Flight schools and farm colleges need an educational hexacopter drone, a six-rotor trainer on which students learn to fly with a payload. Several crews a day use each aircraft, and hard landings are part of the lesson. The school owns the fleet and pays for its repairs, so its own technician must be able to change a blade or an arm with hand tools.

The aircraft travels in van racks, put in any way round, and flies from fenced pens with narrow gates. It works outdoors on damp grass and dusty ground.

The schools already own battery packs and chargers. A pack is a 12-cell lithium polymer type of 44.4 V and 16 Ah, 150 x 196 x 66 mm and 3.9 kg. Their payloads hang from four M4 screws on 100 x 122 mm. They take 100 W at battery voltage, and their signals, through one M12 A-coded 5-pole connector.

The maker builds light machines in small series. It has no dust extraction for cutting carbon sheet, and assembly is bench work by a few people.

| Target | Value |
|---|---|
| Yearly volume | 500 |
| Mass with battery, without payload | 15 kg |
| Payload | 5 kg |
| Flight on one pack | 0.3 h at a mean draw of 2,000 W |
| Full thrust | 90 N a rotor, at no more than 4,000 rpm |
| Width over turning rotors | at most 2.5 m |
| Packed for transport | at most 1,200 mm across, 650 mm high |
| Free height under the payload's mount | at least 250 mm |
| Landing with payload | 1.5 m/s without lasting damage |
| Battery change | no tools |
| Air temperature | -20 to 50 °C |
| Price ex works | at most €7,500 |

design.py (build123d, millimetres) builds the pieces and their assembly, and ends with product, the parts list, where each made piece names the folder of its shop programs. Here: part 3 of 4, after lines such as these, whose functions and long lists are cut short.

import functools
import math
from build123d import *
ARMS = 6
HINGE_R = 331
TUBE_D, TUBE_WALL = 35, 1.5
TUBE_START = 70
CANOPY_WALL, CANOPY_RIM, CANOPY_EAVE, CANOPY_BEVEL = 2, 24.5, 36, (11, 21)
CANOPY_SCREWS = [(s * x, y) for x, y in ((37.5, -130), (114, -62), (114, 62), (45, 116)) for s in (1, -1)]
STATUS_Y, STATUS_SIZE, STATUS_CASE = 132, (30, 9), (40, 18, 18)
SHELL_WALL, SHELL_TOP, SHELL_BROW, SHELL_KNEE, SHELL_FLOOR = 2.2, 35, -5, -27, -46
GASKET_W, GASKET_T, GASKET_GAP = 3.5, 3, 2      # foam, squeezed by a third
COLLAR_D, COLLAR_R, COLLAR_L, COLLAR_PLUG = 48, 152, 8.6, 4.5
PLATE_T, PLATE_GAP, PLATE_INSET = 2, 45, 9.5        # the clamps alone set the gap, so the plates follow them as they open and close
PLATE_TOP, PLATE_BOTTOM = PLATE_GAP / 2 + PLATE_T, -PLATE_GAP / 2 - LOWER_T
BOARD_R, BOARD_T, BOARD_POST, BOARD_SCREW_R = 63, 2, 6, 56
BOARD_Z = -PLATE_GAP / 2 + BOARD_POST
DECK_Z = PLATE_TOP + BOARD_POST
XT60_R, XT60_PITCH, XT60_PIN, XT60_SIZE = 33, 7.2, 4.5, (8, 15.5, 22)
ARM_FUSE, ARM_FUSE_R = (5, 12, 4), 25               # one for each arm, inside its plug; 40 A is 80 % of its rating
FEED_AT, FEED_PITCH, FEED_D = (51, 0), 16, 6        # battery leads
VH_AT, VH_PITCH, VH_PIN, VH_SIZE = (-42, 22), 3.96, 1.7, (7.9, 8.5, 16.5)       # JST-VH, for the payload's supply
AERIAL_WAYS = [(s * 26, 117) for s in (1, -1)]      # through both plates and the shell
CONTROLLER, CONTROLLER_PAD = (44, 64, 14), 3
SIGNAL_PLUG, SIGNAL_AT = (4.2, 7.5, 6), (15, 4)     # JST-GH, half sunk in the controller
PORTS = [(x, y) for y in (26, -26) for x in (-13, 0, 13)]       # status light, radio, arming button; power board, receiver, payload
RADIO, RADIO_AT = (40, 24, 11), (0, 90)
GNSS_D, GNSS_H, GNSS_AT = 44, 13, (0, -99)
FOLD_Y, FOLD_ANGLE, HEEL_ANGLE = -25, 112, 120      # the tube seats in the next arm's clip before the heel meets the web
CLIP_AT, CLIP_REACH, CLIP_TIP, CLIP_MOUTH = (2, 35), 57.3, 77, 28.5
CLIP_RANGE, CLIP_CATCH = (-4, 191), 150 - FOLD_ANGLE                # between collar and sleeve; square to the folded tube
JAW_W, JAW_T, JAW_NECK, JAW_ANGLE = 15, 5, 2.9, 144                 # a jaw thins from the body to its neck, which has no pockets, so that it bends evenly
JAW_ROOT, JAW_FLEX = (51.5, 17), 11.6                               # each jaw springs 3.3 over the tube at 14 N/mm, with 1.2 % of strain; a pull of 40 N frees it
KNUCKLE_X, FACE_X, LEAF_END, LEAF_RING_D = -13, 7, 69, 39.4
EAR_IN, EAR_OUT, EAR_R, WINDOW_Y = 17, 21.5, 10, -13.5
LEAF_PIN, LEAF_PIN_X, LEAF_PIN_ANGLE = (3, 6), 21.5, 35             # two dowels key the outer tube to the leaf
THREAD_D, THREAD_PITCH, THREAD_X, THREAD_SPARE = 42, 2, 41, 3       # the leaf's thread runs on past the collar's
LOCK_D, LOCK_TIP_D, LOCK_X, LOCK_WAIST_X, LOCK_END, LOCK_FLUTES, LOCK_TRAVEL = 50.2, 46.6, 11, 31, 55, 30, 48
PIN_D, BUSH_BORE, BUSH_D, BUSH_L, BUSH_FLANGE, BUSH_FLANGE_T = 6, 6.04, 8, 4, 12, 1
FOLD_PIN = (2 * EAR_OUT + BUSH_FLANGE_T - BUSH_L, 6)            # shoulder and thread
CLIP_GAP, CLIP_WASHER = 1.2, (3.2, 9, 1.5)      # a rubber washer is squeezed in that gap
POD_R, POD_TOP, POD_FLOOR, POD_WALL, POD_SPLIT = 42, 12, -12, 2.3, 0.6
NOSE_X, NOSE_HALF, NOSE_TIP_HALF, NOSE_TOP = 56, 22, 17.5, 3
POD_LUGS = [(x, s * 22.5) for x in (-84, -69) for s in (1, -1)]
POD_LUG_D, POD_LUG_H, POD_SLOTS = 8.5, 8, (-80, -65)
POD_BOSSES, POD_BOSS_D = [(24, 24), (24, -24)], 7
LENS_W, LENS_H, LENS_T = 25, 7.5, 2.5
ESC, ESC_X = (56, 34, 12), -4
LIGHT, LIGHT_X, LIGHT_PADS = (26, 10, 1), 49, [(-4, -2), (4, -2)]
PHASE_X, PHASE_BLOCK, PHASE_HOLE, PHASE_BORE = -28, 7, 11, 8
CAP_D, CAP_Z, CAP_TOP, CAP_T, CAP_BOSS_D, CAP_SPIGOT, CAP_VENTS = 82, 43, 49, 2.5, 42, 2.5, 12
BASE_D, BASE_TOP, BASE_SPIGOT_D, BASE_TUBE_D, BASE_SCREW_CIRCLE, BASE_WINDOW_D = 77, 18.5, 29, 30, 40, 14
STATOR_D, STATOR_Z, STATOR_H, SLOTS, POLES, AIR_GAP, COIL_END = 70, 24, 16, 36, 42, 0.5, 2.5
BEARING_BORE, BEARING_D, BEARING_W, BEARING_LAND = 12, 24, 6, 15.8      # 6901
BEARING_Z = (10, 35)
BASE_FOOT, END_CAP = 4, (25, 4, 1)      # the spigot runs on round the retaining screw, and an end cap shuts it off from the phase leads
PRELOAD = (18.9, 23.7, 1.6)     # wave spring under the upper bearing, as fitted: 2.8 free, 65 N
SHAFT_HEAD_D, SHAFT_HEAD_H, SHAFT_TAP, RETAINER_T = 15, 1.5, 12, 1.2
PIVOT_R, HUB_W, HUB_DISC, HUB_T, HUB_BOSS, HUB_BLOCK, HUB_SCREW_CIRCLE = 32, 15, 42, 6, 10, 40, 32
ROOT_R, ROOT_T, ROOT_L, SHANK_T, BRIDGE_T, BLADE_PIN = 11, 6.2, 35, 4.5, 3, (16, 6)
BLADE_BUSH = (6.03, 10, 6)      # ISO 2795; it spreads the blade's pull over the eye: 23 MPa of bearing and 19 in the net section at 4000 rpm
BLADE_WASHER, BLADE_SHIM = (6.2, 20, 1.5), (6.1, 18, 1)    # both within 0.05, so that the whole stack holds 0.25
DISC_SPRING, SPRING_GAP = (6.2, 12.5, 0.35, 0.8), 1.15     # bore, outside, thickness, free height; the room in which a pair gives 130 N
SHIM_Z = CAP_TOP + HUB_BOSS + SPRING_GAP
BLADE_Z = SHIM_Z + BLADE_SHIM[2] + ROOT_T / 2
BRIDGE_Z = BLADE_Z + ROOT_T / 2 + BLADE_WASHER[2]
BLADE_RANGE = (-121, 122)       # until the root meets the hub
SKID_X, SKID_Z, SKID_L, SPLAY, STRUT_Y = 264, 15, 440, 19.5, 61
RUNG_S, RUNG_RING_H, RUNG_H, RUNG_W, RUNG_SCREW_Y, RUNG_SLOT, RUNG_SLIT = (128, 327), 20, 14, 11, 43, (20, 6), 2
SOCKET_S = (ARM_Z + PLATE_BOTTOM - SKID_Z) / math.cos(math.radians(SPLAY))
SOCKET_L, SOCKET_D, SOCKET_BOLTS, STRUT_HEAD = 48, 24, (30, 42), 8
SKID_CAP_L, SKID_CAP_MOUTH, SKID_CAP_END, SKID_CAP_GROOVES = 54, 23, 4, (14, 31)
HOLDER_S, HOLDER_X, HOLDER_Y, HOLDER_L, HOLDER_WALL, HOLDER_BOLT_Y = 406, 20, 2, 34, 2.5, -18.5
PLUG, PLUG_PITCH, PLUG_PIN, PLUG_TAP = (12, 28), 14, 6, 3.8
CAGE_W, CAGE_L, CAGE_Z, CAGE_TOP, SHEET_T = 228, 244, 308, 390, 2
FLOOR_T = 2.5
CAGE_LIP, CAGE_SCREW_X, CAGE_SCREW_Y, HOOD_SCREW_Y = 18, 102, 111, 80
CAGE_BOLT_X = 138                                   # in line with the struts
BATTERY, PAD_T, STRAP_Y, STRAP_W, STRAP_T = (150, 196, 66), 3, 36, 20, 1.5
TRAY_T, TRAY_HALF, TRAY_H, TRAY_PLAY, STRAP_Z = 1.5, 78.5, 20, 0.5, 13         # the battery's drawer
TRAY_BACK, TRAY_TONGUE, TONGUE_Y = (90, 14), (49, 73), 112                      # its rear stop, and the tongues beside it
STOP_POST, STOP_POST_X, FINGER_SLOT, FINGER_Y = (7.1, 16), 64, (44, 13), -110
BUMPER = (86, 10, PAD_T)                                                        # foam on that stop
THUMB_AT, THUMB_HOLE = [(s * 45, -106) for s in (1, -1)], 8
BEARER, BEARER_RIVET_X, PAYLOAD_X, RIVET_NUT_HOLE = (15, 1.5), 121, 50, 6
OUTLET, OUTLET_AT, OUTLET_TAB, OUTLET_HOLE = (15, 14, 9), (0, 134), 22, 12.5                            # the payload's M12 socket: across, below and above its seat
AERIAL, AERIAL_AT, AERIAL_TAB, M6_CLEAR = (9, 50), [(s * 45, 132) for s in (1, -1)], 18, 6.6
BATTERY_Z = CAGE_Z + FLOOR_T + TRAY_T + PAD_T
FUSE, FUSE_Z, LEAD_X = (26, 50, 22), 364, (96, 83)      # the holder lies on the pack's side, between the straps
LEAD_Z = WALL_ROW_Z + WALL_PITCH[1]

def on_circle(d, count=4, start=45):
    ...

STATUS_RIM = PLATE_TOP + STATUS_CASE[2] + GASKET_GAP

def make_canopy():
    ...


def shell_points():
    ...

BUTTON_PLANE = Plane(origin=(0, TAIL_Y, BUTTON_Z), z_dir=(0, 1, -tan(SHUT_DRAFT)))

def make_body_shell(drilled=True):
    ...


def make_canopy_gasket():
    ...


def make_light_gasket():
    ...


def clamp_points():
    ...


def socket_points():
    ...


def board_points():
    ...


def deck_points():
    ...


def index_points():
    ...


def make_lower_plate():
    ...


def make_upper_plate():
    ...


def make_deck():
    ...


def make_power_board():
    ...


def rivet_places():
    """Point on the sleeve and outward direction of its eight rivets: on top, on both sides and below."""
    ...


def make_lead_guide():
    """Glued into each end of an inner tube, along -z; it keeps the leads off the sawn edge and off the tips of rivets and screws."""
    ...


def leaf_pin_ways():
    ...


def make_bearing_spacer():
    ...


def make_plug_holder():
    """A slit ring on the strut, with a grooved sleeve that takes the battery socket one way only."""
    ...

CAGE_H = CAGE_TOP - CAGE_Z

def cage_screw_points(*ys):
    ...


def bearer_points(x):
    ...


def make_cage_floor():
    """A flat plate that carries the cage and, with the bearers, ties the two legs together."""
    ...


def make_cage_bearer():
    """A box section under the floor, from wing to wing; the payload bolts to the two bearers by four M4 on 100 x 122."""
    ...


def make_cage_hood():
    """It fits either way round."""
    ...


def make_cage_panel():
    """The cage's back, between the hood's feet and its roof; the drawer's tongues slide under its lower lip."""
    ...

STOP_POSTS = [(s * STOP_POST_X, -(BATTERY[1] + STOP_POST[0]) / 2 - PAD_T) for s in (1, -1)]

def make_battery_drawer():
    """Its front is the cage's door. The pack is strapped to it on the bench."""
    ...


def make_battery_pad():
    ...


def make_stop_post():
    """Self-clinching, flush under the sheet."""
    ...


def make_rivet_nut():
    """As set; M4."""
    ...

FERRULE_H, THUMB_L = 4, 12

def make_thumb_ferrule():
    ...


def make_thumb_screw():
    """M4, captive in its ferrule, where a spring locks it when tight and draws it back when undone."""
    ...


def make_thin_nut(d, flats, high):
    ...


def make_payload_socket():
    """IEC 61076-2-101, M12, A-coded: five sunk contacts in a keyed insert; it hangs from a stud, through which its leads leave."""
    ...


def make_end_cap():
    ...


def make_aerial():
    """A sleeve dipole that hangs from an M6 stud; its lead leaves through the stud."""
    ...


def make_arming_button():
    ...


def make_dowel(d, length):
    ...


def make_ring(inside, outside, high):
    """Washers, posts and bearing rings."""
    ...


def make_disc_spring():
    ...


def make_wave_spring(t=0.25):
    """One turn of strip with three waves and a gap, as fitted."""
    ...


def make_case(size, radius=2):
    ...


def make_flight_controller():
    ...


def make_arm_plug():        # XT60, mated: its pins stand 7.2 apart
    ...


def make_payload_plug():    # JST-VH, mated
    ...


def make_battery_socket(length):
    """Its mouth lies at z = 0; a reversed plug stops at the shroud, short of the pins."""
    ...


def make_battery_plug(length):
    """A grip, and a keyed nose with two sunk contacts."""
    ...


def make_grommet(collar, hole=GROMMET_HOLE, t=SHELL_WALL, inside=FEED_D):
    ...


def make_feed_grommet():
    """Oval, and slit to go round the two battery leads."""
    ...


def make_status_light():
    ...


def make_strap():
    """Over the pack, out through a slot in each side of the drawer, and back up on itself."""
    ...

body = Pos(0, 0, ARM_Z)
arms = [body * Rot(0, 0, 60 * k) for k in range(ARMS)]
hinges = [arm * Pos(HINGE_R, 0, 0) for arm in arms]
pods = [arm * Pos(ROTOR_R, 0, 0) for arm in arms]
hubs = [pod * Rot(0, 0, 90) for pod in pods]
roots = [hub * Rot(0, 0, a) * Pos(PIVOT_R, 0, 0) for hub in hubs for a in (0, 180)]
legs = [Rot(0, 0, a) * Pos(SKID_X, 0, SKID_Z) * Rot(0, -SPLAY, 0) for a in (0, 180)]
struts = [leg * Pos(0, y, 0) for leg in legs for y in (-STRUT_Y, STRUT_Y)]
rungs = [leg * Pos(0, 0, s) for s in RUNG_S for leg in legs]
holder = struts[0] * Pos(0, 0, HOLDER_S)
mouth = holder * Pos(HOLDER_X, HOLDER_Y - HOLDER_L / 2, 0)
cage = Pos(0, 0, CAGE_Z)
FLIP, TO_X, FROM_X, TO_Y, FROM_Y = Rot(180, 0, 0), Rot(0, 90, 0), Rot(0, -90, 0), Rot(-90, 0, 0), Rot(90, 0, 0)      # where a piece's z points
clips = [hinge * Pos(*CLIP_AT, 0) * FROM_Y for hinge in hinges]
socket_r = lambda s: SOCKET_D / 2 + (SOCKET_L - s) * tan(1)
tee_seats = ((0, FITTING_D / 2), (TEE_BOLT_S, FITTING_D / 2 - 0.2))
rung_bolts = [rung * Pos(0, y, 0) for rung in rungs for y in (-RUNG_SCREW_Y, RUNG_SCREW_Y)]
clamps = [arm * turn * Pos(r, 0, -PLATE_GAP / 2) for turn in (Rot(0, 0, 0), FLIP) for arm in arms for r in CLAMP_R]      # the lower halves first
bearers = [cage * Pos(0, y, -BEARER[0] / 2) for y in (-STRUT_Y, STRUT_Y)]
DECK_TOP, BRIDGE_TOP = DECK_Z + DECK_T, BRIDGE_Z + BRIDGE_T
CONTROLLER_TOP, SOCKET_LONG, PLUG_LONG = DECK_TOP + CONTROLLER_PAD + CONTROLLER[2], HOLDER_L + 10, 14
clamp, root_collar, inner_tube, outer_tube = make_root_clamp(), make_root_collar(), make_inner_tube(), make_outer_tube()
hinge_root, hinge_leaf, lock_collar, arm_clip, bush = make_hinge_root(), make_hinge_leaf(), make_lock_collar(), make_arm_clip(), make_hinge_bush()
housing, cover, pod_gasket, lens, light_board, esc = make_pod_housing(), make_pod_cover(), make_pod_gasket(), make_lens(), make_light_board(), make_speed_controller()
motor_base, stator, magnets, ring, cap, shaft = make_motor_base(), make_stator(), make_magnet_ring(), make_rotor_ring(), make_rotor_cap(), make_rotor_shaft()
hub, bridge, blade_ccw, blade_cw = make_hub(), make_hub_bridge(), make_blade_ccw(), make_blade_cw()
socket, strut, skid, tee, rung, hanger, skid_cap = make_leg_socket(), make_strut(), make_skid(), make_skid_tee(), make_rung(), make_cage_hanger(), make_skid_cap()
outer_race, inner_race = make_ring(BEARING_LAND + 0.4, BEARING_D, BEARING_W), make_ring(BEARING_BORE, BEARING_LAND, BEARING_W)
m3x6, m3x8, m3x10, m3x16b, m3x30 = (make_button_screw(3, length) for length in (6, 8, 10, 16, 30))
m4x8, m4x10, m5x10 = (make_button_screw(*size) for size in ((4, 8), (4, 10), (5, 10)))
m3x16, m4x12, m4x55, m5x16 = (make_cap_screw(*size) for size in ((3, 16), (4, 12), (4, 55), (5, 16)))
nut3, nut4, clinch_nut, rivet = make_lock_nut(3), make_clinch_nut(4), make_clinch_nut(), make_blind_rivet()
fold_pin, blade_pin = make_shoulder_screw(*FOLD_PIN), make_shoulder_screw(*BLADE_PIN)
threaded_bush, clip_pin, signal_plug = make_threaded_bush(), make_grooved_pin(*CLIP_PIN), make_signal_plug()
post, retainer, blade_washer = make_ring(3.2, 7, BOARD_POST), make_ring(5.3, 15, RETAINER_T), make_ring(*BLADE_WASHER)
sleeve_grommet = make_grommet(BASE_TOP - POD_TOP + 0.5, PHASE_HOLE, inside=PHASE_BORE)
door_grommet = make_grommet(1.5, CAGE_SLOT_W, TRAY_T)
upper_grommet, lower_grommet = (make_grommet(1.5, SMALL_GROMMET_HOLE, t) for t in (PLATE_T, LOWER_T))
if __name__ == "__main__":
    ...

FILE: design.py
    lead_guide, leaf_pin, blade_bush, blade_shim = make_lead_guide(), make_dowel(*LEAF_PIN), make_ring(*BLADE_BUSH), make_ring(*BLADE_SHIM)
    bearer, rivet_nut, stop_post, ferrule, thumb_screw = make_cage_bearer(), make_rivet_nut(), make_stop_post(), make_thumb_ferrule(), make_thumb_screw()
    aerial, thin_nut, stop_sleeve = make_aerial(), make_thin_nut(6, 10, 3.2), make_ring(STOP_POST[0] - 0.3, STOP_POST[0] + 2 * PAD_T, STOP_POST[1])
    bearing_spacer, wave_spring, end_cap, arm_fuse = make_bearing_spacer(), make_wave_spring(), make_end_cap(), make_case(ARM_FUSE, 0.5)
    friction_washer, disc_spring, arm_plug, grommet, strap = make_ring(*CLIP_WASHER), make_disc_spring(), make_arm_plug(), make_grommet(1.5), make_strap()

    assembly = Compound(children=[
        body * Pos(0, 0, PLATE_BOTTOM) * make_lower_plate(),  # Lower plate-1
        body * Pos(0, 0, PLATE_GAP / 2) * make_upper_plate(),  # Upper plate-1
        *[body * Pos(x, y, z) * FLIP * clinch_nut for points, z in ((board_points(), PLATE_BOTTOM), (deck_points() + CANOPY_SCREWS + index_points(), PLATE_GAP / 2)) for x, y in points],  # Plate nut
        *[place * clamp for place in clamps],  # Root clamp
        *[body * Pos(x, y, PLATE_TOP) * m3x10 for x, y in index_points()],  # Index screw, thread lock
        *[body * Pos(x, y, PLATE_TOP) * m4x55 for x, y in clamp_points()],  # Clamp bolt, thread lock
        *[body * Pos(x, y, PLATE_BOTTOM) * FLIP * nut4 for x, y in clamp_points()],  # Clamp nut
        *[body * Pos(x, y, -PLATE_GAP / 2) * nut4 for x, y in shell_points()],  # Shell nut
        body * make_body_shell(),  # Body shell-1
        *[body * Pos(x, y, PLATE_BOTTOM - SHELL_WALL) * FLIP * m4x10 for x, y in shell_points()],  # Shell screw, thread lock
        body * Pos(*FEED_AT, SHELL_FLOOR) * make_feed_grommet(),  # Feed grommet-1
        *[body * Pos(x, y, SHELL_FLOOR) * grommet for x, y in AERIAL_WAYS],  # Grommet
        *[body * Pos(x, y, PLATE_BOTTOM) * lower_grommet for x, y in AERIAL_WAYS],  # Lower grommet
        *[body * Pos(x, y, PLATE_GAP / 2) * upper_grommet for x, y in AERIAL_WAYS],  # Upper grommet
        body * BUTTON_PLANE.location * make_arming_button(),  # Arming button-1
        body * Pos(0, 0, SHELL_TOP) * make_canopy_gasket(),  # Canopy gasket-1
        body * make_canopy(),  # Canopy-1
        *[body * Pos(x, y, CANOPY_RIM + CANOPY_WALL) * m3x6 for x, y in CANOPY_SCREWS],  # Canopy screw, nylon patch
        *[body * Pos(x, y, z) * post for points, z in ((board_points(), -PLATE_GAP / 2), (deck_points(), PLATE_TOP)) for x, y in points],  # Insulating post
        *[body * Pos(x, y, z) * m3x16b for points, z in ((board_points(), BOARD_Z + BOARD_T), (deck_points(), DECK_TOP)) for x, y in points],  # Post screw, thread lock
        body * Pos(0, 0, BOARD_Z) * make_power_board(),  # Power board-1
        *[arm * Pos(XT60_R, 0, BOARD_Z + BOARD_T) * arm_plug for arm in arms],  # Arm plug
        *[arm * Pos(ARM_FUSE_R, 0, BOARD_Z + BOARD_T) * arm_fuse for arm in arms],  # Arm fuse
        body * Pos(*VH_AT, BOARD_Z + BOARD_T) * make_payload_plug(),  # Payload plug-1
        body * Pos(0, 0, DECK_Z) * make_deck(),  # Deck-1
        body * Pos(0, 0, DECK_TOP) * make_case((CONTROLLER[0] - 4, CONTROLLER[1] - 4, CONTROLLER_PAD), 1),  # Damping pad-1
        body * Pos(0, 0, DECK_TOP + CONTROLLER_PAD) * make_flight_controller(),  # Flight controller-1
        *[arm * Pos(*SIGNAL_AT, CONTROLLER_TOP) * signal_plug for arm in arms],  # Signal plug
        *[body * Pos(x, y, CONTROLLER_TOP) * signal_plug for x, y in PORTS],  # Module plug
        body * Pos(*RADIO_AT, DECK_TOP) * make_case(RADIO),  # Radio-1
        body * Pos(*GNSS_AT, DECK_TOP) * make_case((GNSS_D, GNSS_D, GNSS_H), 14),  # Satellite receiver-1
        body * Pos(0, STATUS_Y, PLATE_TOP) * make_status_light(),  # Status light-1
        body * Pos(0, STATUS_Y, STATUS_RIM - GASKET_GAP) * make_light_gasket(),  # Light gasket-1

        *[arm * Pos(COLLAR_R, 0, 0) * Plane.YZ.location * root_collar for arm in arms],  # Root collar
        *[hinge * inner_tube for hinge in hinges],  # Inner tube
        *[hinge * Pos(x, 0, 0) * turn * lead_guide for hinge in hinges for x, turn in ((TUBE_START - HINGE_R, FROM_X), (KNUCKLE_X, TO_X))],  # Lead guide
        *[hinge * hinge_root for hinge in hinges],  # Hinge root
        *[hinge * Plane(origin=at, z_dir=way).location * rivet for hinge in hinges for at, way in rivet_places()],  # Sleeve rivet
        *[hinge * Pos(0, FOLD_Y, EAR_OUT) * bush for hinge in hinges],  # Hinge bush
        *[hinge * Pos(0, FOLD_Y, -EAR_OUT) * FLIP * threaded_bush for hinge in hinges],  # Threaded bush
        *[hinge * Pos(0, FOLD_Y, EAR_OUT + BUSH_FLANGE_T) * fold_pin for hinge in hinges],  # Fold pin, thread lock
        *[place * arm_clip for place in clips],  # Arm clip
        *[hinge * Pos(*CLIP_AT, EAR_IN - CLIP_WASHER[2]) * friction_washer for hinge in hinges],  # Friction washer
        *[hinge * Pos(*CLIP_AT, 0) * clip_pin for hinge in hinges],  # Clip pin
        *[hinge * hinge_leaf for hinge in hinges],  # Hinge leaf
        *[hinge * lock_collar for hinge in hinges],  # Lock collar
        *[hinge * outer_tube for hinge in hinges],  # Outer tube

        *[hinge * Plane(origin=(LEAF_PIN_X, 0, 0), z_dir=way).offset(TUBE_D / 2 - TUBE_WALL - 0.1).location * leaf_pin for hinge in hinges for way in leaf_pin_ways()],  # Leaf pin

        *[pod * housing for pod in pods],  # Pod housing
        *[pod * FLIP * cover for pod in pods],  # Pod cover
        *[pod * Pos(0, 0, -1.25 * POD_SPLIT) * pod_gasket for pod in pods],  # Pod gasket
        *[pod * Pos(x, y, POD_LUG_H) * m3x16 for pod in pods for x, y in POD_LUGS],  # Pod clamp screw, thread lock
        *[pod * Pos(x, y, POD_FLOOR) * FLIP * m3x16 for pod in pods for x, y in POD_BOSSES],  # Pod cover screw, thread lock
        *[pod * Pos(ESC_X, 0, POD_FLOOR + POD_WALL) * esc for pod in pods],  # Speed controller
        *[pod * Pos(LIGHT_X, 0, POD_FLOOR + POD_WALL + LIGHT[1] / 2) * Plane.YZ.location * light_board for pod in pods],  # Light board
        *[pod * Pos(NOSE_X - LENS_T, 0, -POD_SPLIT) * FLIP * Plane.YZ.location * lens for pod in pods],  # Lens
        *[pod * Pos(PHASE_X, 0, POD_TOP) * FLIP * sleeve_grommet for pod in pods],  # Phase grommet
        *[pod * motor_base for pod in pods],  # Motor base
        *[pod * Pos(x, y, POD_TOP - POD_WALL) * FLIP * m4x8 for pod in pods for x, y in on_circle(BASE_SCREW_CIRCLE)],  # Motor screw, thread lock
        *[pod * Pos(0, 0, STATOR_Z) * stator for pod in pods],  # Motor stator
        *[pod * Pos(0, 0, z) * outer_race for pod in pods for z in BEARING_Z],  # Bearing outer ring
        *[pod * Pos(0, 0, z) * inner_race for pod in pods for z in BEARING_Z],  # Bearing inner ring
        *[pod * Pos(0, 0, BEARING_Z[0] + BEARING_W) * bearing_spacer for pod in pods],  # Bearing spacer
        *[pod * Pos(0, 0, BEARING_Z[1] - PRELOAD[2]) * wave_spring for pod in pods],  # Preload spring
        *[pod * shaft for pod in pods],  # Rotor shaft
        *[pod * Pos(0, 0, BEARING_Z[0] - RETAINER_T) * retainer for pod in pods],  # Retaining washer
        *[pod * Pos(0, 0, BEARING_Z[0] - RETAINER_T) * FLIP * m5x10 for pod in pods],  # Retaining screw, thread lock
        *[pod * Pos(0, 0, BASE_FOOT) * end_cap for pod in pods],  # Motor end cap
        *[pod * cap for pod in pods],  # Rotor cap
        *[pod * ring for pod in pods],  # Rotor ring
        *[pod * Pos(0, 0, STATOR_Z) * magnets for pod in pods],  # Motor rotor
        *[place * Pos(0, 0, CAP_TOP) * hub for place in hubs],  # Propeller hub
        *[place * Pos(x, y, CAP_TOP + HUB_T) * m4x12 for place in hubs for x, y in on_circle(HUB_SCREW_CIRCLE)],  # Hub screw, thread lock
        *[place * Pos(0, 0, BRIDGE_Z) * bridge for place in hubs],  # Hub bridge
        *[place * Pos(0, 0, BRIDGE_TOP) * m4x8 for place in hubs],  # Bridge screw, thread lock
        *[root * Pos(0, 0, BRIDGE_TOP) * blade_pin for root in roots],  # Pivot screw, thread lock
        *[root * Pos(0, 0, SHIM_Z - SPRING_GAP / 2) * turn * Pos(0, 0, -DISC_SPRING[3]) * disc_spring for root in roots for turn in (Rot(0, 0, 0), FLIP)],  # Pivot spring
        *[root * Pos(0, 0, SHIM_Z) * blade_shim for root in roots],  # Pivot shim
        *[root * Pos(0, 0, BRIDGE_Z - BLADE_WASHER[2]) * blade_washer for root in roots],  # Pivot washer
        *[root * Pos(0, 0, BLADE_Z - BLADE_BUSH[2] / 2) * blade_bush for root in roots],  # Blade bush
        *[root * Pos(0, 0, BLADE_Z) * blade_ccw for k, root in enumerate(roots) if k // 2 % 2 == 0],  # Blade CCW
        *[root * Pos(0, 0, BLADE_Z) * blade_cw for k, root in enumerate(roots) if k // 2 % 2 == 1],  # Blade CW

        *[place * Pos(0, 0, SOCKET_S) * socket for place in struts],  # Leg socket
        *[body * Pos(x, y, -PLATE_GAP / 2) * m4x10 for x, y in socket_points()],  # Socket screw, thread lock
        *[place * strut for place in struts],  # Strut
        *[place * Pos(0, -socket_r(s - 2.8), SOCKET_S - s) * FROM_Y * m3x30 for place in struts for s in SOCKET_BOLTS],  # Socket bolt
        *[place * Pos(0, socket_r(s - 2.8), SOCKET_S - s) * TO_Y * nut3 for place in struts for s in SOCKET_BOLTS],  # Socket nut
        *[place * rung for place in rungs[:2]],  # Rung
        *[place * hanger for place in rungs[2:]],  # Cage hanger
        *[place * Pos(RUNG_W / 2, 0, 0) * TO_X * m3x16b for place in rung_bolts[:4]],  # Rung bolt
        *[place * Pos(RUNG_W / 2, 0, 0) * TO_X * m3x16b for place in rung_bolts[4:]],  # Hanger bolt
        *[place * Pos(-RUNG_W / 2, 0, 0) * FROM_X * nut3 for place in rung_bolts],  # Rung nut
        *[place * tee for place in struts],  # Skid tee
        *[place * Pos(r, 0, s) * TO_X * m3x30 for place in struts for s, r in tee_seats],  # Tee bolt
        *[place * Pos(-r, 0, s) * FROM_X * nut3 for place in struts for s, r in tee_seats],  # Tee nut
        *[leg * skid for leg in legs],  # Skid
        *[Pos(x, -SKID_L / 2 - SKID_CAP_END, SKID_Z) * TO_Y * skid_cap for x in (SKID_X, -SKID_X)],  # Front skid cap
        *[Pos(x, SKID_L / 2 + SKID_CAP_END, SKID_Z) * FROM_Y * skid_cap for x in (SKID_X, -SKID_X)],  # Rear skid cap
        holder * make_plug_holder(),  # Plug holder-1
        holder * Pos(RUNG_W / 2, HOLDER_BOLT_Y, 0) * TO_X * m3x16b,  # Holder bolt-1
        holder * Pos(-RUNG_W / 2, HOLDER_BOLT_Y, 0) * FROM_X * nut3,  # Holder nut-1
        mouth * FROM_Y * make_battery_socket(SOCKET_LONG),  # Battery socket-1
        holder * Pos(HOLDER_X, HOLDER_Y, -PLUG[1] / 2 - HOLDER_WALL) * FLIP * m3x6,  # Holder screw, thread lock-1
        mouth * FROM_Y * make_battery_plug(PLUG_LONG),  # Battery plug-1

        cage * make_cage_floor(),  # Cage floor-1
        cage * make_cage_hood(),  # Cage hood-1
        *[place * bearer for place in bearers],  # Cage bearer
        *[cage * Pos(x, y, FLOOR_T) * rivet for x, y in bearer_points(BEARER_RIVET_X)],  # Bearer rivet
        *[cage * Pos(x, y, -BEARER[1]) * FLIP * m5x16 for x, y in bearer_points(CAGE_BOLT_X)],  # Cage bolt, thread lock
        *[place * Pos(x, 0, -BEARER[0] / 2) * rivet_nut for place in bearers for x in (PAYLOAD_X, -PAYLOAD_X)],  # Payload nut
        cage * Rot(0, 0, 180) * make_cage_panel(),  # Cage panel-1
        *[cage * Pos(x, y, z) * turn * clinch_nut for x, y in cage_screw_points(CAGE_SCREW_Y) for z, turn in ((FLOOR_T + 2 * SHEET_T, Rot(0, 0, 0)), (CAGE_H - 2 * SHEET_T, FLIP))],  # Panel nut
        *[cage * Pos(x, y, FLOOR_T + SHEET_T) * clinch_nut for x, y in cage_screw_points(HOOD_SCREW_Y, -HOOD_SCREW_Y)],  # Hood nut
        *[cage * Pos(x, y, 0) * FLIP * m3x10 for x, y in cage_screw_points(CAGE_SCREW_Y)],  # Cage floor screw, nylon patch
        *[cage * Pos(x, y, 0) * FLIP * m3x8 for x, y in cage_screw_points(HOOD_SCREW_Y, -HOOD_SCREW_Y)],  # Hood screw, nylon patch
        *[cage * Pos(x, y, CAGE_H) * m3x6 for x, y in cage_screw_points(CAGE_SCREW_Y)],  # Cage roof screw, nylon patch
        *[cage * Pos(x, y, 0) * aerial for x, y in AERIAL_AT],  # Aerial
        *[cage * Pos(x, y, FLOOR_T) * thin_nut for x, y in AERIAL_AT],  # Aerial nut, thread lock
        cage * Pos(*OUTLET_AT, 0) * make_payload_socket(),  # Payload socket-1
        cage * Pos(*OUTLET_AT, FLOOR_T) * make_thin_nut(12, 15, 4),  # Payload socket nut, thread lock-1
        *[cage * Pos(x, y, 0) * FLIP * ferrule for x, y in THUMB_AT],  # Thumb screw ferrule
        *[cage * Pos(x, y, -FERRULE_H) * FLIP * thumb_screw for x, y in THUMB_AT],  # Thumb screw
        cage * make_battery_drawer(),  # Battery drawer-1
        *[cage * Pos(x, y, FLOOR_T + TRAY_T) * nut4 for x, y in THUMB_AT],  # Drawer nut
        *[cage * Pos(x, y, FLOOR_T + TRAY_T) * stop_post for x, y in STOP_POSTS],  # Battery stop
        *[cage * Pos(x, y, FLOOR_T + TRAY_T) * stop_sleeve for x, y in STOP_POSTS],  # Stop sleeve
        cage * Pos(0, BATTERY[1] / 2, FLOOR_T + TRAY_BACK[1] - BUMPER[1] / 2) * TO_Y * make_case(BUMPER, 1),  # Battery bumper-1
        cage * Pos(0, 0, FLOOR_T + TRAY_T) * make_battery_pad(),  # Battery pad-1
        Pos(0, 0, BATTERY_Z) * make_case(BATTERY, 4),  # Battery-1
        Pos(BATTERY[0] / 2, 0, FUSE_Z) * TO_X * make_case(FUSE, 4),  # Main fuse-1
        *[Pos(x, -CAGE_L / 2 - TRAY_T, LEAD_Z) * TO_Y * door_grommet for x in LEAD_X],  # Lead grommet
        *[cage * Pos(0, y, 0) * strap for y in (-STRAP_Y, STRAP_Y)],  # Battery strap
    ])

    # ------------------------------------------------------------ what each piece is
    NYLON, ALU, CAST, SHEET = "PA6-GF30", "aluminium 6061-T6", "aluminium A380", "aluminium 5052-H32"
    # The legs spring back from a landing at 1.5 m/s with the payload. If the skids slide, the struts bear 390 to 460 MPa and the lower plate 100;
    # if they grip, each leg puts 2.6 kN into that plate.
    STRONG_ALU = "aluminium 7075-T6"
    BLACK, GREY, POWDER = "#2c2d2f plastic", "#4a4b4d plastic", "#38393b paint"
    ANODISED, CLAY = "#38393b anodised", "#505153 anodised"

    MOTOR, BRIGHT = "frameless brushless outrunner motor 7016, 36 slots, 42 poles, 115 rpm/V, sensorless", "stainless steel"

    def made(name, material, finish, **more):
        return {name: {"folder": name.lower().replace(" ", "_"), "material": material, "finish": finish, **more}}

    def bought(what, *names, **more):
        return {name: {"bought": what, **more} for name in names}

    def thread(male, d, pitch, start, end):
        return [{"male": male, "d": d, "pitch": pitch, "from": list(start), "to": list(end)}]

    def shoulder_screw(name, shoulder, length, kind="", material="stainless steel 304"):
        return bought(f"shoulder screw 6 x {shoulder:g}, M5 x {length:g}{kind}", name, material=material, finish=BRIGHT,
                      threads=thread(True, 5, 0.8, (0, 0, -shoulder), (0, 0, -shoulder - length)))

    lock_thread = lambda male: thread(male, THREAD_D, THREAD_PITCH, (THREAD_X - male * THREAD_SPARE, 0, 0), (LOCK_END, 0, 0))
    pieces = {
        **made("Lower plate", ALU, ANODISED), **made("Upper plate", ALU, ANODISED), **made("Root clamp", CAST, "aluminium"),
        **made("Body shell", NYLON, BLACK), **made("Canopy", "ASA", "#ee3038 plastic"), **made("Canopy gasket", "foam", "black foam"), **made("Light gasket", "foam", "black foam"),
        **made("Deck", "phenolic laminate", BLACK), **made("Power board", "FR4", "green"), **made("Light board", "FR4", "white"),
        **made("Root collar", "rubber EPDM", "black rubber"), **made("Inner tube", ALU, ANODISED), **made("Lead guide", "PA6", BLACK),
        **made("Hinge root", NYLON, BLACK), **made("Hinge leaf", NYLON, BLACK, threads=lock_thread(True)),
        **made("Lock collar", NYLON, BLACK, threads=lock_thread(False)), **made("Arm clip", "acetal (POM)", BLACK),
        **made("Hinge bush", "brass C360", "brass"), **made("Threaded bush", "brass C360", "brass"),
        **made("Pod housing", CAST, POWDER), **made("Pod cover", CAST, POWDER), **made("Pod gasket", "silicone", "black rubber"), **made("Lens", "acrylic", "white plastic"),
        **made("Motor base", ALU, "#1e1e20 anodised"), **made("Rotor cap", ALU, "#2c2d2f anodised"), **made("Rotor ring", "mild steel S235", "nickel"),
        **made("Rotor shaft", "stainless steel 420", "stainless steel"), **made("Bearing spacer", ALU, "aluminium"),
        **made("Propeller hub", STRONG_ALU, ANODISED), **made("Hub bridge", ALU, CLAY),
        **made("Blade CCW", NYLON, GREY), **made("Blade CW", NYLON, GREY),
        **made("Leg socket", CAST, POWDER), **made("Strut", STRONG_ALU, ANODISED), **made("Skid", STRONG_ALU, ANODISED),
        **made("Rung", NYLON, BLACK), **made("Cage hanger", ALU, ANODISED), **made("Skid tee", NYLON, BLACK),
        **made("Front skid cap", "rubber EPDM", "#d8242c rubber", folder="skid_cap"), **made("Rear skid cap", "rubber EPDM", "black rubber", folder="skid_cap"),
        **made("Plug holder", "PA12", BLACK), **made("Cage floor", SHEET, CLAY), **made("Cage hood", SHEET, CLAY), **made("Cage panel", SHEET, CLAY),
        **made("Cage bearer", ALU, CLAY), **made("Battery drawer", SHEET, CLAY), **made("Battery pad", "foam", "black foam"),
        **bought("carbon fibre tube 35 x 32, cut to length and drilled", "Outer tube", material="carbon fibre", finish="#66676b plastic", grams=86),
        **bought(MOTOR, "Motor stator", material="copper", finish="copper", grams=230), **bought(MOTOR, "Motor rotor", finish="nickel", grams=58),
        **bought("BEARING 6901", "Bearing outer ring", "Bearing inner ring"),
        **bought("speed controller 12S 60 A, field-oriented, potted, with 5 V lamp output", "Speed controller", finish="#20304a plastic", grams=52),
        **bought("flight controller 5 V 2 W with gyroscopes, accelerometers and barometer", "Flight controller", finish="#8a8d92 paint", grams=68),
        **bought("foam damping pad 40 x 60 x 3, self-adhesive", "Damping pad", material="foam", finish="black foam", grams=2),
        **bought("2.4 GHz control and telemetry radio 5 V 1 W, two aerial sockets", "Radio", finish="black plastic", grams=18),
        **bought("GNSS receiver with compass 5 V 0.5 W", "Satellite receiver", finish="white plastic", grams=32),
        **bought("status LED module 5 V 0.5 W", "Status light", finish="#b81820 plastic", grams=9),
        **bought("2.4 GHz dipole aerial, M6 bulkhead stud, with coaxial lead and MMCX plug", "Aerial", finish="black plastic", grams=9, threads=thread(True, 6, 1, (0, 0, 8), (0, 0, 0))),
        **bought("push button 12 mm, snap-in, IP67, 5 V", "Arming button", finish="#b81820 plastic", grams=4),
        **bought("JST-GH plug, 4 poles, latching", "Signal plug", finish="white plastic", grams=0.3), **bought("JST-GH plug, 6 poles, latching", "Module plug", finish="white plastic", grams=0.3),
        **bought("XT60 plug and socket, 60 A", "Arm plug", finish="yellow plastic", grams=7),
        **bought("surface-mount fuse 50 A 75 V, time-lag", "Arm fuse", finish="white plastic", grams=1),
        **bought("JST-VH header and plug, 2 poles, latching, 10 A", "Payload plug", finish="white plastic", grams=2),
        **bought("M12 panel socket, A-coded, 5 poles, 60 V 4 A, with leads", "Payload socket", finish="black plastic", grams=14, threads=thread(True, 12, 1, (0, 0, OUTLET[2]), (0, 0, 0))),
        **bought("thin nut M12 x 1, 15 across flats", "Payload socket nut, thread lock", material="stainless steel 304", finish=BRIGHT, threads=thread(False, 12, 1, (0, 0, 0), (0, 0, 4))),
        **bought("polarised anti-spark connector 150 A, 300 A for 10 s, fixed half with keyed shroud and M3 insert", "Battery socket", finish="#f2b81c plastic", grams=22,
                 threads=thread(False, 3, 0.5, (0, -PLUG[1] / 2, -HOLDER_L / 2), (0, PLUG_TAP - PLUG[1] / 2, -HOLDER_L / 2))),
        **bought("polarised anti-spark connector 150 A, 300 A for 10 s, free half with keyed nose and sunk contacts", "Battery plug", finish="#f2b81c plastic", grams=16),
        **bought("LiPo battery 12S 44.4 V 16 Ah with protection board and thermistor", "Battery", finish="#17181a plastic", grams=3900),
        **bought("in-line holder with MIDI fuse 150 A 58 V", "Main fuse", finish="black plastic", grams=40),
        **bought("hook-and-loop strap 20 x 500", "Battery strap", material="fabric", finish="black fabric", flexible=True, grams=12),
        **bought("rubber grommet 6 x 10", "Grommet", material="rubber EPDM", finish="black rubber"),
        **bought("rubber grommet 6 x 8 x 1.5", "Lead grommet", material="rubber EPDM", finish="black rubber"),
        **bought("rubber grommet 6 x 8 x 2", "Upper grommet", material="rubber EPDM", finish="black rubber"),
        **bought("rubber grommet 6 x 8 x 4", "Lower grommet", material="rubber EPDM", finish="black rubber"),
        **bought("bore end cap 25 x 4, NBR on a steel cup", "Motor end cap", material="rubber NBR", finish="black rubber", grams=3),
        **bought("slit oval grommet 32 x 16 for two leads of 6", "Feed grommet", material="rubber EPDM", finish="black rubber"),
        **bought("rubber sleeve grommet 8 x 11, 7 long", "Phase grommet", material="rubber EPDM", finish="black rubber"),
        **bought("nylon spacer 3.2 x 7 x 6", "Insulating post", material="PA6", finish="white plastic"),
        **bought("washer ISO 7093 M5", "Retaining washer", material="stainless steel 304", finish="stainless steel"),
        **shoulder_screw("Fold pin, thread lock", *FOLD_PIN), **shoulder_screw("Pivot screw, thread lock", *BLADE_PIN, ", hardened, shoulder ground to f7", "stainless steel 420"),
        **bought("polymer thrust washer 6 x 20 x 1.5", "Pivot washer", material="acetal (POM)", finish="black plastic"),
        **bought("ground shim ring 6 x 18 x 1", "Pivot shim", material="stainless steel 304", finish=BRIGHT),
        **bought("sintered bronze bush ISO 2795 6 x 10 x 6", "Blade bush", material="sintered bronze", finish="bronze"),
        **bought("ISO2338 3x6", "Leaf pin", material="stainless steel 304", finish=BRIGHT),
        **bought("captive panel screw M4, self-clinching, spring-loaded", "Thumb screw ferrule", material="stainless steel 304", finish=BRIGHT),
        **bought("captive panel screw M4, self-clinching, spring-loaded", "Thumb screw", material="stainless steel 304", finish="blackened steel", threads=thread(True, 4, 0.7, (0, 0, -FERRULE_H - 1), (0, 0, -THUMB_L))),
        **bought("self-clinching post 7 x 16", "Battery stop", material="aluminium 7075-T6", finish="aluminium"),
        **bought("rubber sleeve 7 x 13 x 16", "Stop sleeve", material="rubber EPDM", finish="black rubber"),
        **bought("self-adhesive foam strip 86 x 10 x 3", "Battery bumper", material="foam", finish="black foam", grams=0.3),
        **bought("blind rivet nut M4, flat head", "Payload nut", material="stainless steel 304", finish=BRIGHT, set=True, threads=thread(False, 4, 0.7, (0, 0, -0.8), (0, 0, 8))),
        **bought("rubber washer 3.2 x 9 x 1.5", "Friction washer", material="rubber EPDM", finish="black rubber"),
        **bought("disc spring DIN 2093 C 12.5, 12.5 x 6.2 x 0.35", "Pivot spring", material="stainless spring steel 301", finish=BRIGHT, flexible=True),
        **bought("wave spring for a 24 mm bearing bore, 23.7 x 18.9, 65 N at 1.6", "Preload spring", material="stainless spring steel 301", finish=BRIGHT, flexible=True),
        **bought("blind rivet ISO 15983 3.2 x 8", "Sleeve rivet", material="stainless steel 304", finish=BRIGHT, set=True),
        **bought("blind rivet ISO 15983 3.2 x 8", "Bearer rivet", material="stainless steel 304", finish="blackened steel", set=True),
        **bought("grooved pin ISO 8742 3 x 40", "Clip pin", material="stainless steel 304", finish=BRIGHT), **bought("CLINCH M3", "Plate nut", "Panel nut", "Hood nut"),
        **bought("ISO7380 M3x6", "Canopy screw, nylon patch", "Holder screw, thread lock", finish=BRIGHT), **bought("ISO7380 M3x6", "Cage roof screw, nylon patch"),
        **bought("ISO7380 M3x10", "Index screw, thread lock", "Cage floor screw, nylon patch", finish=BRIGHT),
        **bought("ISO7380 M3x8", "Hood screw, nylon patch", finish=BRIGHT), **bought("ISO4762 M5x16", "Cage bolt, thread lock", finish=BRIGHT),
        **bought("ISO7380 M3x16", "Rung bolt", "Holder bolt", "Post screw, thread lock", finish=BRIGHT), **bought("ISO7380 M3x16", "Hanger bolt"), **bought("ISO7380 M3x30", "Socket bolt", "Tee bolt", finish=BRIGHT),
        **bought("ISO7380 M4x8", "Motor screw, thread lock", "Bridge screw, thread lock", finish=BRIGHT), **bought("ISO7380 M4x10", "Shell screw, thread lock", "Socket screw, thread lock", finish=BRIGHT),
        **bought("ISO7380 M5x10", "Retaining screw, thread lock", finish=BRIGHT),
        **bought("ISO4762 M3x16", "Pod clamp screw, thread lock", "Pod cover screw, thread lock"),
        **bought("ISO4762 M4x12", "Hub screw, thread lock", finish=BRIGHT), **bought("ISO4762 M4x55", "Clamp bolt, thread lock", finish=BRIGHT),
        **bought("ISO10511 M3", "Socket nut", "Rung nut", "Tee nut", "Holder nut", finish=BRIGHT),
        **bought("CLINCH M4", "Clamp nut", "Shell nut", "Drawer nut"), **bought("ISO4035 M6", "Aerial nut, thread lock", finish=BRIGHT),
    }

    # ------------------------------------------------------------ bodies, joints and joins
    def of(name, k, count=1):
        """The copies of a piece that belong to arm or leg k."""
        return [f"{name}-{k * count + i + 1}" for i in range(count)]

    def one(name, k):
        return f"{name}-{k + 1}"

    def every(name, count):
        return of(name, 0, count)

    def point(place, *p):
        return [round(v, 3) for v in (place * Pos(*p)).position]

    def way(place, *v):
        return [round(c, 5) for c in ((place * Pos(*v)).position - place.position).normalized()]

    def blade(k, i):
        return one("Blade CW" if k % 2 else "Blade CCW", k // 2 * 2 + i)

    LOCKED, PATCHED = ", thread lock", ", nylon patch"
    UP, DOWN, LOCK_TURNS = [0, 0, 1], [0, 0, -1], 360 * LOCK_TRAVEL / THREAD_PITCH
    bodies, joints, stops, joins, drives, limbs = {"frame": []}, [], [], [], [], []

    def stowed(k):
        """Arm k ready to fold: collar off its thread, blades along the tube."""
        n = k % ARMS + 1
        return {f"collar {n}": LOCK_TURNS, f"blade {n}a": 90, f"blade {n}b": -90}

    def catching(k):
        """The clip of arm k turned toward the tube that comes, its jaws sprung open."""
        n = k % ARMS + 1
        return {f"clip {n}": CLIP_CATCH, f"jaw {n}a": JAW_FLEX, f"jaw {n}b": JAW_FLEX}

    for k, (hinge, pod) in enumerate(zip(hinges, pods)):
        n, ahead = k + 1, (k - 1) % ARMS      # an arm folds clockwise, toward the arm ahead, which must be half folded first
        bodies[f"arm {n}"] = [*(one(name, k) for name in ("Hinge leaf", "Outer tube", "Pod housing", "Pod cover", "Pod gasket", "Speed controller", "Light board", "Lens", "Phase grommet", "Motor base", "Motor end cap", "Motor stator", "Preload spring")),
                              *of("Pod clamp screw" + LOCKED, k, 4), *of("Pod cover screw" + LOCKED, k, 2), *of("Motor screw" + LOCKED, k, 4), *of("Bearing outer ring", k, 2), *of("Leaf pin", k, 2)]
        bodies[f"rotor {n}"] = [*(one(name, k) for name in ("Rotor cap", "Rotor ring", "Motor rotor", "Rotor shaft", "Bearing spacer", "Retaining washer", "Retaining screw" + LOCKED, "Propeller hub", "Hub bridge", "Bridge screw" + LOCKED)),
                                *of("Bearing inner ring", k, 2), *of("Hub screw" + LOCKED, k, 4), *of("Pivot screw" + LOCKED, k, 2), *of("Pivot spring", k, 4), *of("Pivot shim", k, 2), *of("Pivot washer", k, 2)]
        bodies[f"collar {n}"], bodies[f"clip {n}"] = [one("Lock collar", k)], [one("Arm clip", k), one("Clip pin", k)]
        joints += [
            {"name": f"fold {n}", "type": "hinge", "on": "frame", "moves": f"arm {n}", "at": point(hinge, 0, FOLD_Y, 0), "axis": DOWN, "range": [0, FOLD_ANGLE],
             "holds_by": [one("Lock collar", k), one("Hinge root", k)], "after": {**stowed(k), **stowed(k - 1), **stowed(k - 2), **catching(ahead), f"fold {ahead + 1}": 60}},
            {"name": f"collar {n}", "type": "screw", "on": f"arm {n}", "moves": f"collar {n}", "at": point(hinge, THREAD_X, 0, 0), "axis": way(hinge, 1, 0, 0),
             "pitch": THREAD_PITCH, "range": [0, LOCK_TURNS], "comes_out": True},
            {"name": f"clip {n}", "type": "hinge", "on": "frame", "moves": f"clip {n}", "at": point(hinge, *CLIP_AT, 0), "axis": UP, "range": list(CLIP_RANGE),
             "holds_by": [one("Friction washer", k), one("Arm clip", k)]},
            {"name": f"rotor {n}", "type": "hinge", "on": f"arm {n}", "moves": f"rotor {n}", "at": point(pod, 0, 0, STATOR_Z), "axis": DOWN if k % 2 else UP}]
        for i, letter in enumerate("ab"):
            bodies[f"blade {n}{letter}"] = [blade(k, i), one("Blade bush", 2 * k + i)]
            joins.append([one("Blade bush", 2 * k + i), blade(k, i), "press"])
            low, high = BLADE_RANGE
            joints.append({"name": f"blade {n}{letter}", "type": "hinge", "on": f"rotor {n}", "moves": f"blade {n}{letter}", "at": point(roots[2 * k + i], 0, 0, BLADE_Z), "axis": UP,
                           "range": [-high, -low] if k % 2 else [low, high], "holds_by": [one("Pivot shim", 2 * k + i), blade(k, i)]})
            s, (x, y) = 1 - 2 * i, JAW_ROOT
            limbs.append({"name": f"jaw {n}{letter}", "of": one("Arm clip", k), "box": [[x, min(0, s * TUBE_D), -JAW_W], [CLIP_TIP + 1, max(0, s * TUBE_D), JAW_W]],
                          "at": point(clips[k], x, s * y, 0), "axis": way(clips[k], 0, 0, s), "range": [0, JAW_FLEX]})
        # Open, the leaf lies against the tongue, and the collar wedges them together; folded, the arm lies in the clip of the arm ahead.
        stops += [{"joint": f"fold {n}", "at": 0, "between": [one("Hinge leaf", k), one("Hinge root", k)]},
                  {"joint": f"fold {n}", "at": FOLD_ANGLE, "between": [one("Outer tube", k), one("Arm clip", ahead)]}]
        drives.append({"joint": f"rotor {n}", "by": [one("Motor stator", k), one("Motor rotor", k)], "rated": 1.8, "peak": 3.5, "speed": 24000, "brake": False})
        # The rotor ring is pressed on with retaining compound, the bushes are knurled into the nylon, and the rivets are pulled
        joins += [[one(a, k), one(b, k), how] for a, b, how in (
            ("Root collar", "Inner tube", "press"), ("Hinge bush", "Hinge root", "press"), ("Threaded bush", "Hinge root", "press"), ("Clip pin", "Arm clip", "press"),
            ("Outer tube", "Hinge leaf", "glue"), ("Inner tube", "Hinge root", "glue"),
            ("Speed controller", "Pod cover", "glue"), ("Light board", "Pod cover", "glue"), ("Lens", "Pod cover", "glue"), ("Motor stator", "Motor base", "glue"), ("Phase grommet", "Pod housing", "snap"),
            ("Rotor ring", "Rotor cap", "press"), ("Motor rotor", "Rotor ring", "glue"), ("Rotor shaft", "Rotor cap", "press"), ("Motor end cap", "Motor base", "press"))]
        joins += [[one("Bearing outer ring", 2 * k), one("Motor base", k), "press"], *([copy, one("Hinge root", k), "stake"] for copy in of("Sleeve rivet", k, 8))]
        joins += [*([copy, one("Hinge leaf", k), "glue"] for copy in of("Leaf pin", k, 2)), *([copy, one("Inner tube", k), "glue"] for copy in of("Lead guide", k, 2))]
        # Only an arm plug's lower half is soldered, and a signal plug latches; both unplug by hand
        joins += [[one("Arm fuse", k), "Power board-1", "solder"], [one("Arm plug", k), "Power board-1", "solder"], [one("Signal plug", k), "Flight controller-1", "press"]]
    joins += [["Payload plug-1", "Power board-1", "solder"]]        # its header; the plug latches
    joins += [[one(name, k), strut_copy, "clamp"] for name in ("Rung", "Cage hanger") for k in (0, 1) for strut_copy in of("Strut", k, 2)]
    joins += [[one(name, k), one("Skid", k), "press"] for name in ("Front skid cap", "Rear skid cap") for k in (0, 1)]
    snapped = {"Body shell-1": [*every("Grommet", 2), "Feed grommet-1", "Arming button-1"], "Battery drawer-1": every("Lead grommet", 2),
               "Lower plate-1": every("Lower grommet", 2), "Upper plate-1": every("Upper grommet", 2)}
    joins += [[copy, wall, "snap"] for wall, copies in snapped.items() for copy in copies]
    joins += [[copy, "Flight controller-1", "press"] for copy in every("Module plug", len(PORTS))] + [[copy, "Cage floor-1", "press"] for copy in every("Thumb screw ferrule", 2)]
    joins += [[copy, one("Cage bearer", k), "stake"] for k in (0, 1) for copy in of("Bearer rivet", k, 2) + of("Payload nut", k, 2)]
    plate_nuts = every("Plate nut", len(board_points() + deck_points() + CANOPY_SCREWS) + ARMS)
    clinched = {"Lower plate-1": plate_nuts[:4] + every("Clamp nut", 4 * ARMS), "Upper plate-1": plate_nuts[4:], "Cage hood-1": every("Hood nut", 4), "Cage panel-1": every("Panel nut", 4),
                "Battery drawer-1": every("Drawer nut", 2) + every("Battery stop", 2)}
    joins += [[one("Stop sleeve", k), one("Battery stop", k), "press"] for k in (0, 1)] + [["Battery bumper-1", "Battery drawer-1", "glue"]]
    joins += [[nut, sheet, "press"] for sheet, nuts in clinched.items() for nut in nuts] + [[nut, "Lower plate-1", "press"] for nut in every("Shell nut", ARMS)]
    # The battery plug holds by its sprung contacts; foam parts, avionics and fuse holder stick on adhesive tape
    joins += [["Plug holder-1", "Strut-1", "clamp"], ["Battery plug-1", "Battery socket-1", "press"],
              ["Canopy gasket-1", "Body shell-1", "glue"], ["Battery pad-1", "Battery drawer-1", "glue"], ["Damping pad-1", "Deck-1", "glue"], ["Flight controller-1", "Damping pad-1", "glue"],
              ["Radio-1", "Deck-1", "glue"], ["Satellite receiver-1", "Deck-1", "glue"], ["Status light-1", "Upper plate-1", "glue"],
              ["Light gasket-1", "Status light-1", "glue"], ["Main fuse-1", "Battery-1", "glue"]]
    joins += [[copy, "Battery-1", "tie"] for copy in every("Battery strap", 2)]       # hook and loop

    # ------------------------------------------------------------ order of assembly; an arm's leads are fed through it before its pod is closed
    def put(copies, direction=None, travel=40, **more):
        step = {"put": [copies] if isinstance(copies, str) else copies, **more}
        return {**step, "from": direction, "travel": travel} if direction else step

    def group(name, steps, direction=None, travel=40):
        return [{"group": name, "steps": steps}, put("@" + name, direction, travel)]

    def arm_steps(k):
        n, hinge = k + 1, hinges[k]
        out, back, left, right = way(hinge, 1, 0, 0), way(hinge, -1, 0, 0), way(hinge, 0, 1, 0), way(hinge, 0, -1, 0)
        bearing = lambda i: [of("Bearing outer ring", k, 2)[i], of("Bearing inner ring", k, 2)[i]]
        rivets = of("Sleeve rivet", k, 8)
        bell = [put(one("Rotor cap", k)), put(one("Rotor shaft", k), UP, 45), put(one("Rotor ring", k), DOWN), put(one("Motor rotor", k), DOWN)]
        motor = [put(one("Motor base", k)), put(bearing(0), DOWN, 16), put(one("Bearing spacer", k), UP, 30), put(one("Preload spring", k), UP, 10), put(bearing(1), UP, 10),
                 put(one("Motor stator", k), UP, 25), *group(f"bell {n}", bell, UP),
                 put(one("Retaining washer", k), DOWN, 10), put(one("Retaining screw" + LOCKED, k), DOWN, 20), put(one("Motor end cap", k), DOWN, 8),
                 *group(f"pod top {n}", [put(one("Pod housing", k)), put(one("Phase grommet", k), UP, 10)], DOWN), put(of("Motor screw" + LOCKED, k, 4), DOWN, 25)]
        tray = [put(one("Pod cover", k)), put(one("Speed controller", k), UP), put(one("Light board", k), UP), put(one("Lens", k), UP), put(one("Pod gasket", k), UP)]
        outer = [put(one("Hinge leaf", k)), put(one("Outer tube", k), out, 65), *(put(pin, way(hinge, *side), 10) for pin, side in zip(of("Leaf pin", k, 2), leaf_pin_ways()))]
        return [put(one("Inner tube", k)), put(one("Root collar", k), back, 100), put(one("Hinge root", k), out, 55),
                *(put(rivets[i::4], side, 30) for i, side in enumerate((UP, left, DOWN, right))),
                put(of("Lead guide", k, 2)[0], back, 50), put(of("Lead guide", k, 2)[1], out, 95),
                put(one("Hinge bush", k), UP, 10), put(one("Threaded bush", k), DOWN, 10),
                *group(f"outer arm {n}", outer, out, 50), put(one("Fold pin" + LOCKED, k), UP, 60), put(one("Lock collar", k), out, 360),
                put(one("Arm clip", k), left, 20), put(one("Friction washer", k), left, 20), put(one("Clip pin", k), UP, 55),
                *group(f"pod tray {n}", tray, DOWN, 50), *group(f"motor {n}", motor, UP),
                put(of("Pod clamp screw" + LOCKED, k, 4), UP, 60), put(of("Pod cover screw" + LOCKED, k, 2), DOWN, 40)]

    def leg_steps(k):
        leg = legs[k]
        down, out, inward, fore, aft = way(leg, 0, 0, -1), way(leg, 1, 0, 0), way(leg, -1, 0, 0), way(leg, 0, -1, 0), way(leg, 0, 1, 0)
        steps = [put(of("Leg socket", k, 2), down), put(of("Socket screw" + LOCKED, k, 8), UP, 70), put(of("Strut", k, 2), down, 60),
                 put(of("Socket bolt", k, 4), fore, 35), put(of("Socket nut", k, 4), aft, 12)]
        if k == 0:
            steps += [put("Plug holder-1", down, 430), put("Holder bolt-1", out, 25), put("Holder nut-1", path=[[10 * c for c in inward], [0, -60, 0]]), put("Battery socket-1", path=[[50 * c for c in aft], [40 * c for c in out]]),
                      put("Holder screw" + LOCKED + "-1", down, 10)]
        skid_steps = [put(one("Skid", k)), put(of("Skid tee", k, 2)[0], fore, 180), put(of("Skid tee", k, 2)[1], aft, 180),
                      put(one("Front skid cap", k), [0, -1, 0], 60), put(one("Rear skid cap", k), [0, 1, 0], 60)]
        return steps + [put(one("Cage hanger", k), down, 340), put(of("Hanger bolt", k, 2), out, 25), put(of("Rung nut", k + 2, 2), inward, 12),
                        put(one("Rung", k), down, 140), put(of("Rung bolt", k, 2), out, 25), put(of("Rung nut", k, 2), inward, 12),
                        *group(f"skid {k + 1}", skid_steps, down), put(of("Tee bolt", k, 4), out, 35), put(of("Tee nut", k, 4), inward, 12)]

    def propeller_steps(k):
        """Built on the bench, upside down: the two pivot screws stand in the bridge and take each piece in turn."""
        springs = of("Pivot spring", k, 4)
        blades = [step for i in (0, 1) for step in group(f"blade {k + 1}{'ab'[i]} with bush", [put(blade(k, i)), put(one("Blade bush", 2 * k + i), UP, 10)], DOWN, 30)]
        return [put(one("Hub bridge", k)), put(of("Pivot screw" + LOCKED, k, 2), UP, 25), put(of("Pivot washer", k, 2), DOWN, 25), *blades, put(of("Pivot shim", k, 2), DOWN, 20),
                put(springs[1::2], DOWN, 20), put(springs[0::2], DOWN, 20), put(one("Propeller hub", k), DOWN, 25), put(one("Bridge screw" + LOCKED, k), UP, 12)]

    def with_nuts(sheet, *ways):
        """A sheet with its nuts clinched in; they come from these sides in turn."""
        return [put(sheet), *(put(clinched[sheet][i::len(ways)], side, 8) for i, side in enumerate(ways))]

    posts, post_screws = (every(name, len(board_points() + deck_points())) for name in ("Insulating post", "Post screw" + LOCKED))
    thumb_screws, FRONT, BACK = every("Thumb screw", 2), [0, -1, 0], [0, 1, 0]
    bearer_steps = lambda k: group(f"bearer {k + 1}", [put(one("Cage bearer", k)), put(of("Payload nut", k, 2), DOWN, 12)], DOWN)

    cage_steps = [put("Cage floor-1"), *(put([one("Thumb screw ferrule", k), thumb_screws[k]], DOWN, 15) for k in (0, 1)), *bearer_steps(0), *bearer_steps(1), put(every("Bearer rivet", 4), UP, 30),
                  *group("hood", with_nuts("Cage hood-1", UP), UP), put(every("Hood screw" + PATCHED, 4), DOWN, 15),
                  *group("rear panel", with_nuts("Cage panel-1", UP, DOWN), BACK, 20), put(every("Cage floor screw" + PATCHED, 2), DOWN, 15), put(every("Cage roof screw" + PATCHED, 2), UP, 10),
                  put(every("Aerial", 2), DOWN, 12), put(every("Aerial nut" + LOCKED, 2), UP, 10), put("Payload socket-1", DOWN, 12), put("Payload socket nut" + LOCKED + "-1", UP, 10)]
    drawer_steps = [*with_nuts("Battery drawer-1", UP), put(every("Stop sleeve", 2), UP, 20), put("Battery bumper-1", FRONT, 10), put("Battery pad-1", UP),
                    *group("pack", [put("Battery-1"), put("Main fuse-1", [1, 0, 0])], UP, 80),
                    put(every("Battery strap", 2), in_place="threaded"), put(every("Lead grommet", 2), FRONT, 6)]
    # A change of battery needs no tool: pull the plug, undo two captive thumb screws, and draw the drawer out.
    battery_steps = [{"group": "drawer", "steps": drawer_steps}, put("@drawer", FRONT, 240, aside=dict.fromkeys(thumb_screws, [0, 0, -6])), put("Battery plug-1", FRONT, 60)]
    upper_steps = [*with_nuts("Upper plate-1", DOWN), put(snapped["Upper plate-1"], DOWN, 8)]
    # The arms are laid in the lower half clamps, with their pods propped; the upper halves and the upper plate close over them. The index screws go in before the bolts are tightened, to 1.8 N m.
    # For service all clamp bolts are slackened by a turn, which opens every seat by 0.4; an arm then slides out, and its half clamps stay on their bolts.
    # The hangers' bolts are tightened once the cage is on. The payload's leads are threaded up through the grommets before their plugs' housings are clipped on.
    # The battery socket, on its leads from the power board, is passed down through the slots in plate and shell, and the slit grommet is put round the leads.
    order = [*with_nuts("Lower plate-1", DOWN), put(every("Shell nut", ARMS), UP, 8), put(snapped["Lower plate-1"], DOWN, 8), put(of("Root clamp", 0, 2 * ARMS), UP),
             *[step for k in range(ARMS) for step in group(f"arm assembly {k + 1}", arm_steps(k), UP, 60)], put(of("Root clamp", 1, 2 * ARMS), UP),
             *group("upper plate", upper_steps, UP, 60), put(every("Index screw" + LOCKED, ARMS), UP, 15), put(every("Clamp bolt" + LOCKED, 4 * ARMS), UP, 60),
             *group("shell", [put("Body shell-1"), put(every("Grommet", 2), DOWN, 10)], DOWN, 70), put(every("Shell screw" + LOCKED, ARMS), DOWN),
             put("Arming button-1", way(BUTTON_PLANE.location, 0, 0, 1), 20),
             put(posts[:4], UP, 60), *group("power board", [put("Power board-1"), put(every("Arm fuse", ARMS), UP), put(every("Arm plug", ARMS) + ["Payload plug-1"], UP)], UP, 60), put(post_screws[:4], UP, 60), put("Feed grommet-1", DOWN, 10),
             *leg_steps(0), *leg_steps(1), *group("cage", cage_steps, DOWN, 400), put(every("Cage bolt" + LOCKED, 4), DOWN, 30),
             put(posts[4:], UP, 60), put("Deck-1", UP, 60), put(post_screws[4:], UP, 60), put(["Damping pad-1", "Radio-1", "Satellite receiver-1", "Status light-1"], UP, 60),
             put("Flight controller-1", UP, 60), put(every("Signal plug", ARMS) + every("Module plug", len(PORTS)), UP), put(["Canopy gasket-1", "Light gasket-1"], UP, 60), put("Canopy-1", UP, 90),
             put(every("Canopy screw" + PATCHED, len(CANOPY_SCREWS)), UP, 60),
             *[step for k in range(ARMS) for step in group(f"propeller {k + 1}", propeller_steps(k), UP)], put(every("Hub screw" + LOCKED, 4 * ARMS), UP), *battery_steps]

    # ------------------------------------------------------------ wiring
    # 44.4 V rail: battery (12S, 16 Ah, 25 C) > fuse (150 A) > anti-spark connector (150 A, 300 A for 10 s; the isolator) > 8 AWG pair > power board:
    #   36 A in hover, 90 A lasting, 235 A at most. The flight controller reads the board's shunts, and after 5 s holds the sum to 150 A, which still lifts twice the take-off weight.
    #   Each arm's fuse (50 A) on the board > XT60 (60 A) > twisted 14 AWG pair > speed controller (60 A, limited to 40 A) > three 14 AWG phase leads > stator: 6 A in hover, 15 A lasting, 39 A at peak.
    #   The payload has a branch of its own: fuse (3.15 A) on the board > JST-VH plug > 22 AWG pair > M12 socket behind the cage floor, 100 W lasting; it makes its own low voltage.
    # 5 V rail: the power board's fused step-down converter (3 A) > flight controller (its plug bears 2 A), with the battery's voltage and current on the same lead;
    #   the flight controller feeds radio, satellite receiver, status light and arming button, 0.8 A in all, each by a latching plug.
    #   One more plug leads CAN and a servo output to the payload's socket, but no 5 V: a short in the payload blows its fuse and leaves the flight controller running.
    # Each speed controller takes its throttle from one output of the flight controller, finds the rotor's angle from the phase
    #   currents, and lights its light board from its own 5 V output (60 mA). There are no brakes, encoders or fans.
    # Radio: two aerials hang below all metal, in sight of the pilot. The compass is corrected for the measured current.
    # Lost link or low battery: the rotors keep running. The flight controller holds its position for 3 s, returns to where it took off and lands under power;
    #   without a satellite fix it descends level at 0.5 m/s. It disarms only once it has landed.
    # Stop: the arming button in the tail blocks all six throttle outputs until it is pressed, and again when it is pressed once more.
    #   In the air only the pilot's or instructor's guarded motor-stop switch takes the throttle off.
    def cable(d, colour, *stations):
        return {"d": d, "finish": colour + " rubber", "through": [[owner, point(place, *p), way(place, *v)] for owner, place, p, v in stations]}

    X, Z, NZ, Y, NY = (1, 0, 0), (0, 0, 1), (0, 0, -1), (0, 1, 0), (0, -1, 0)
    esc_z, esc_back = POD_FLOOR + POD_WALL, ESC_X - ESC[0] / 2
    cables = []
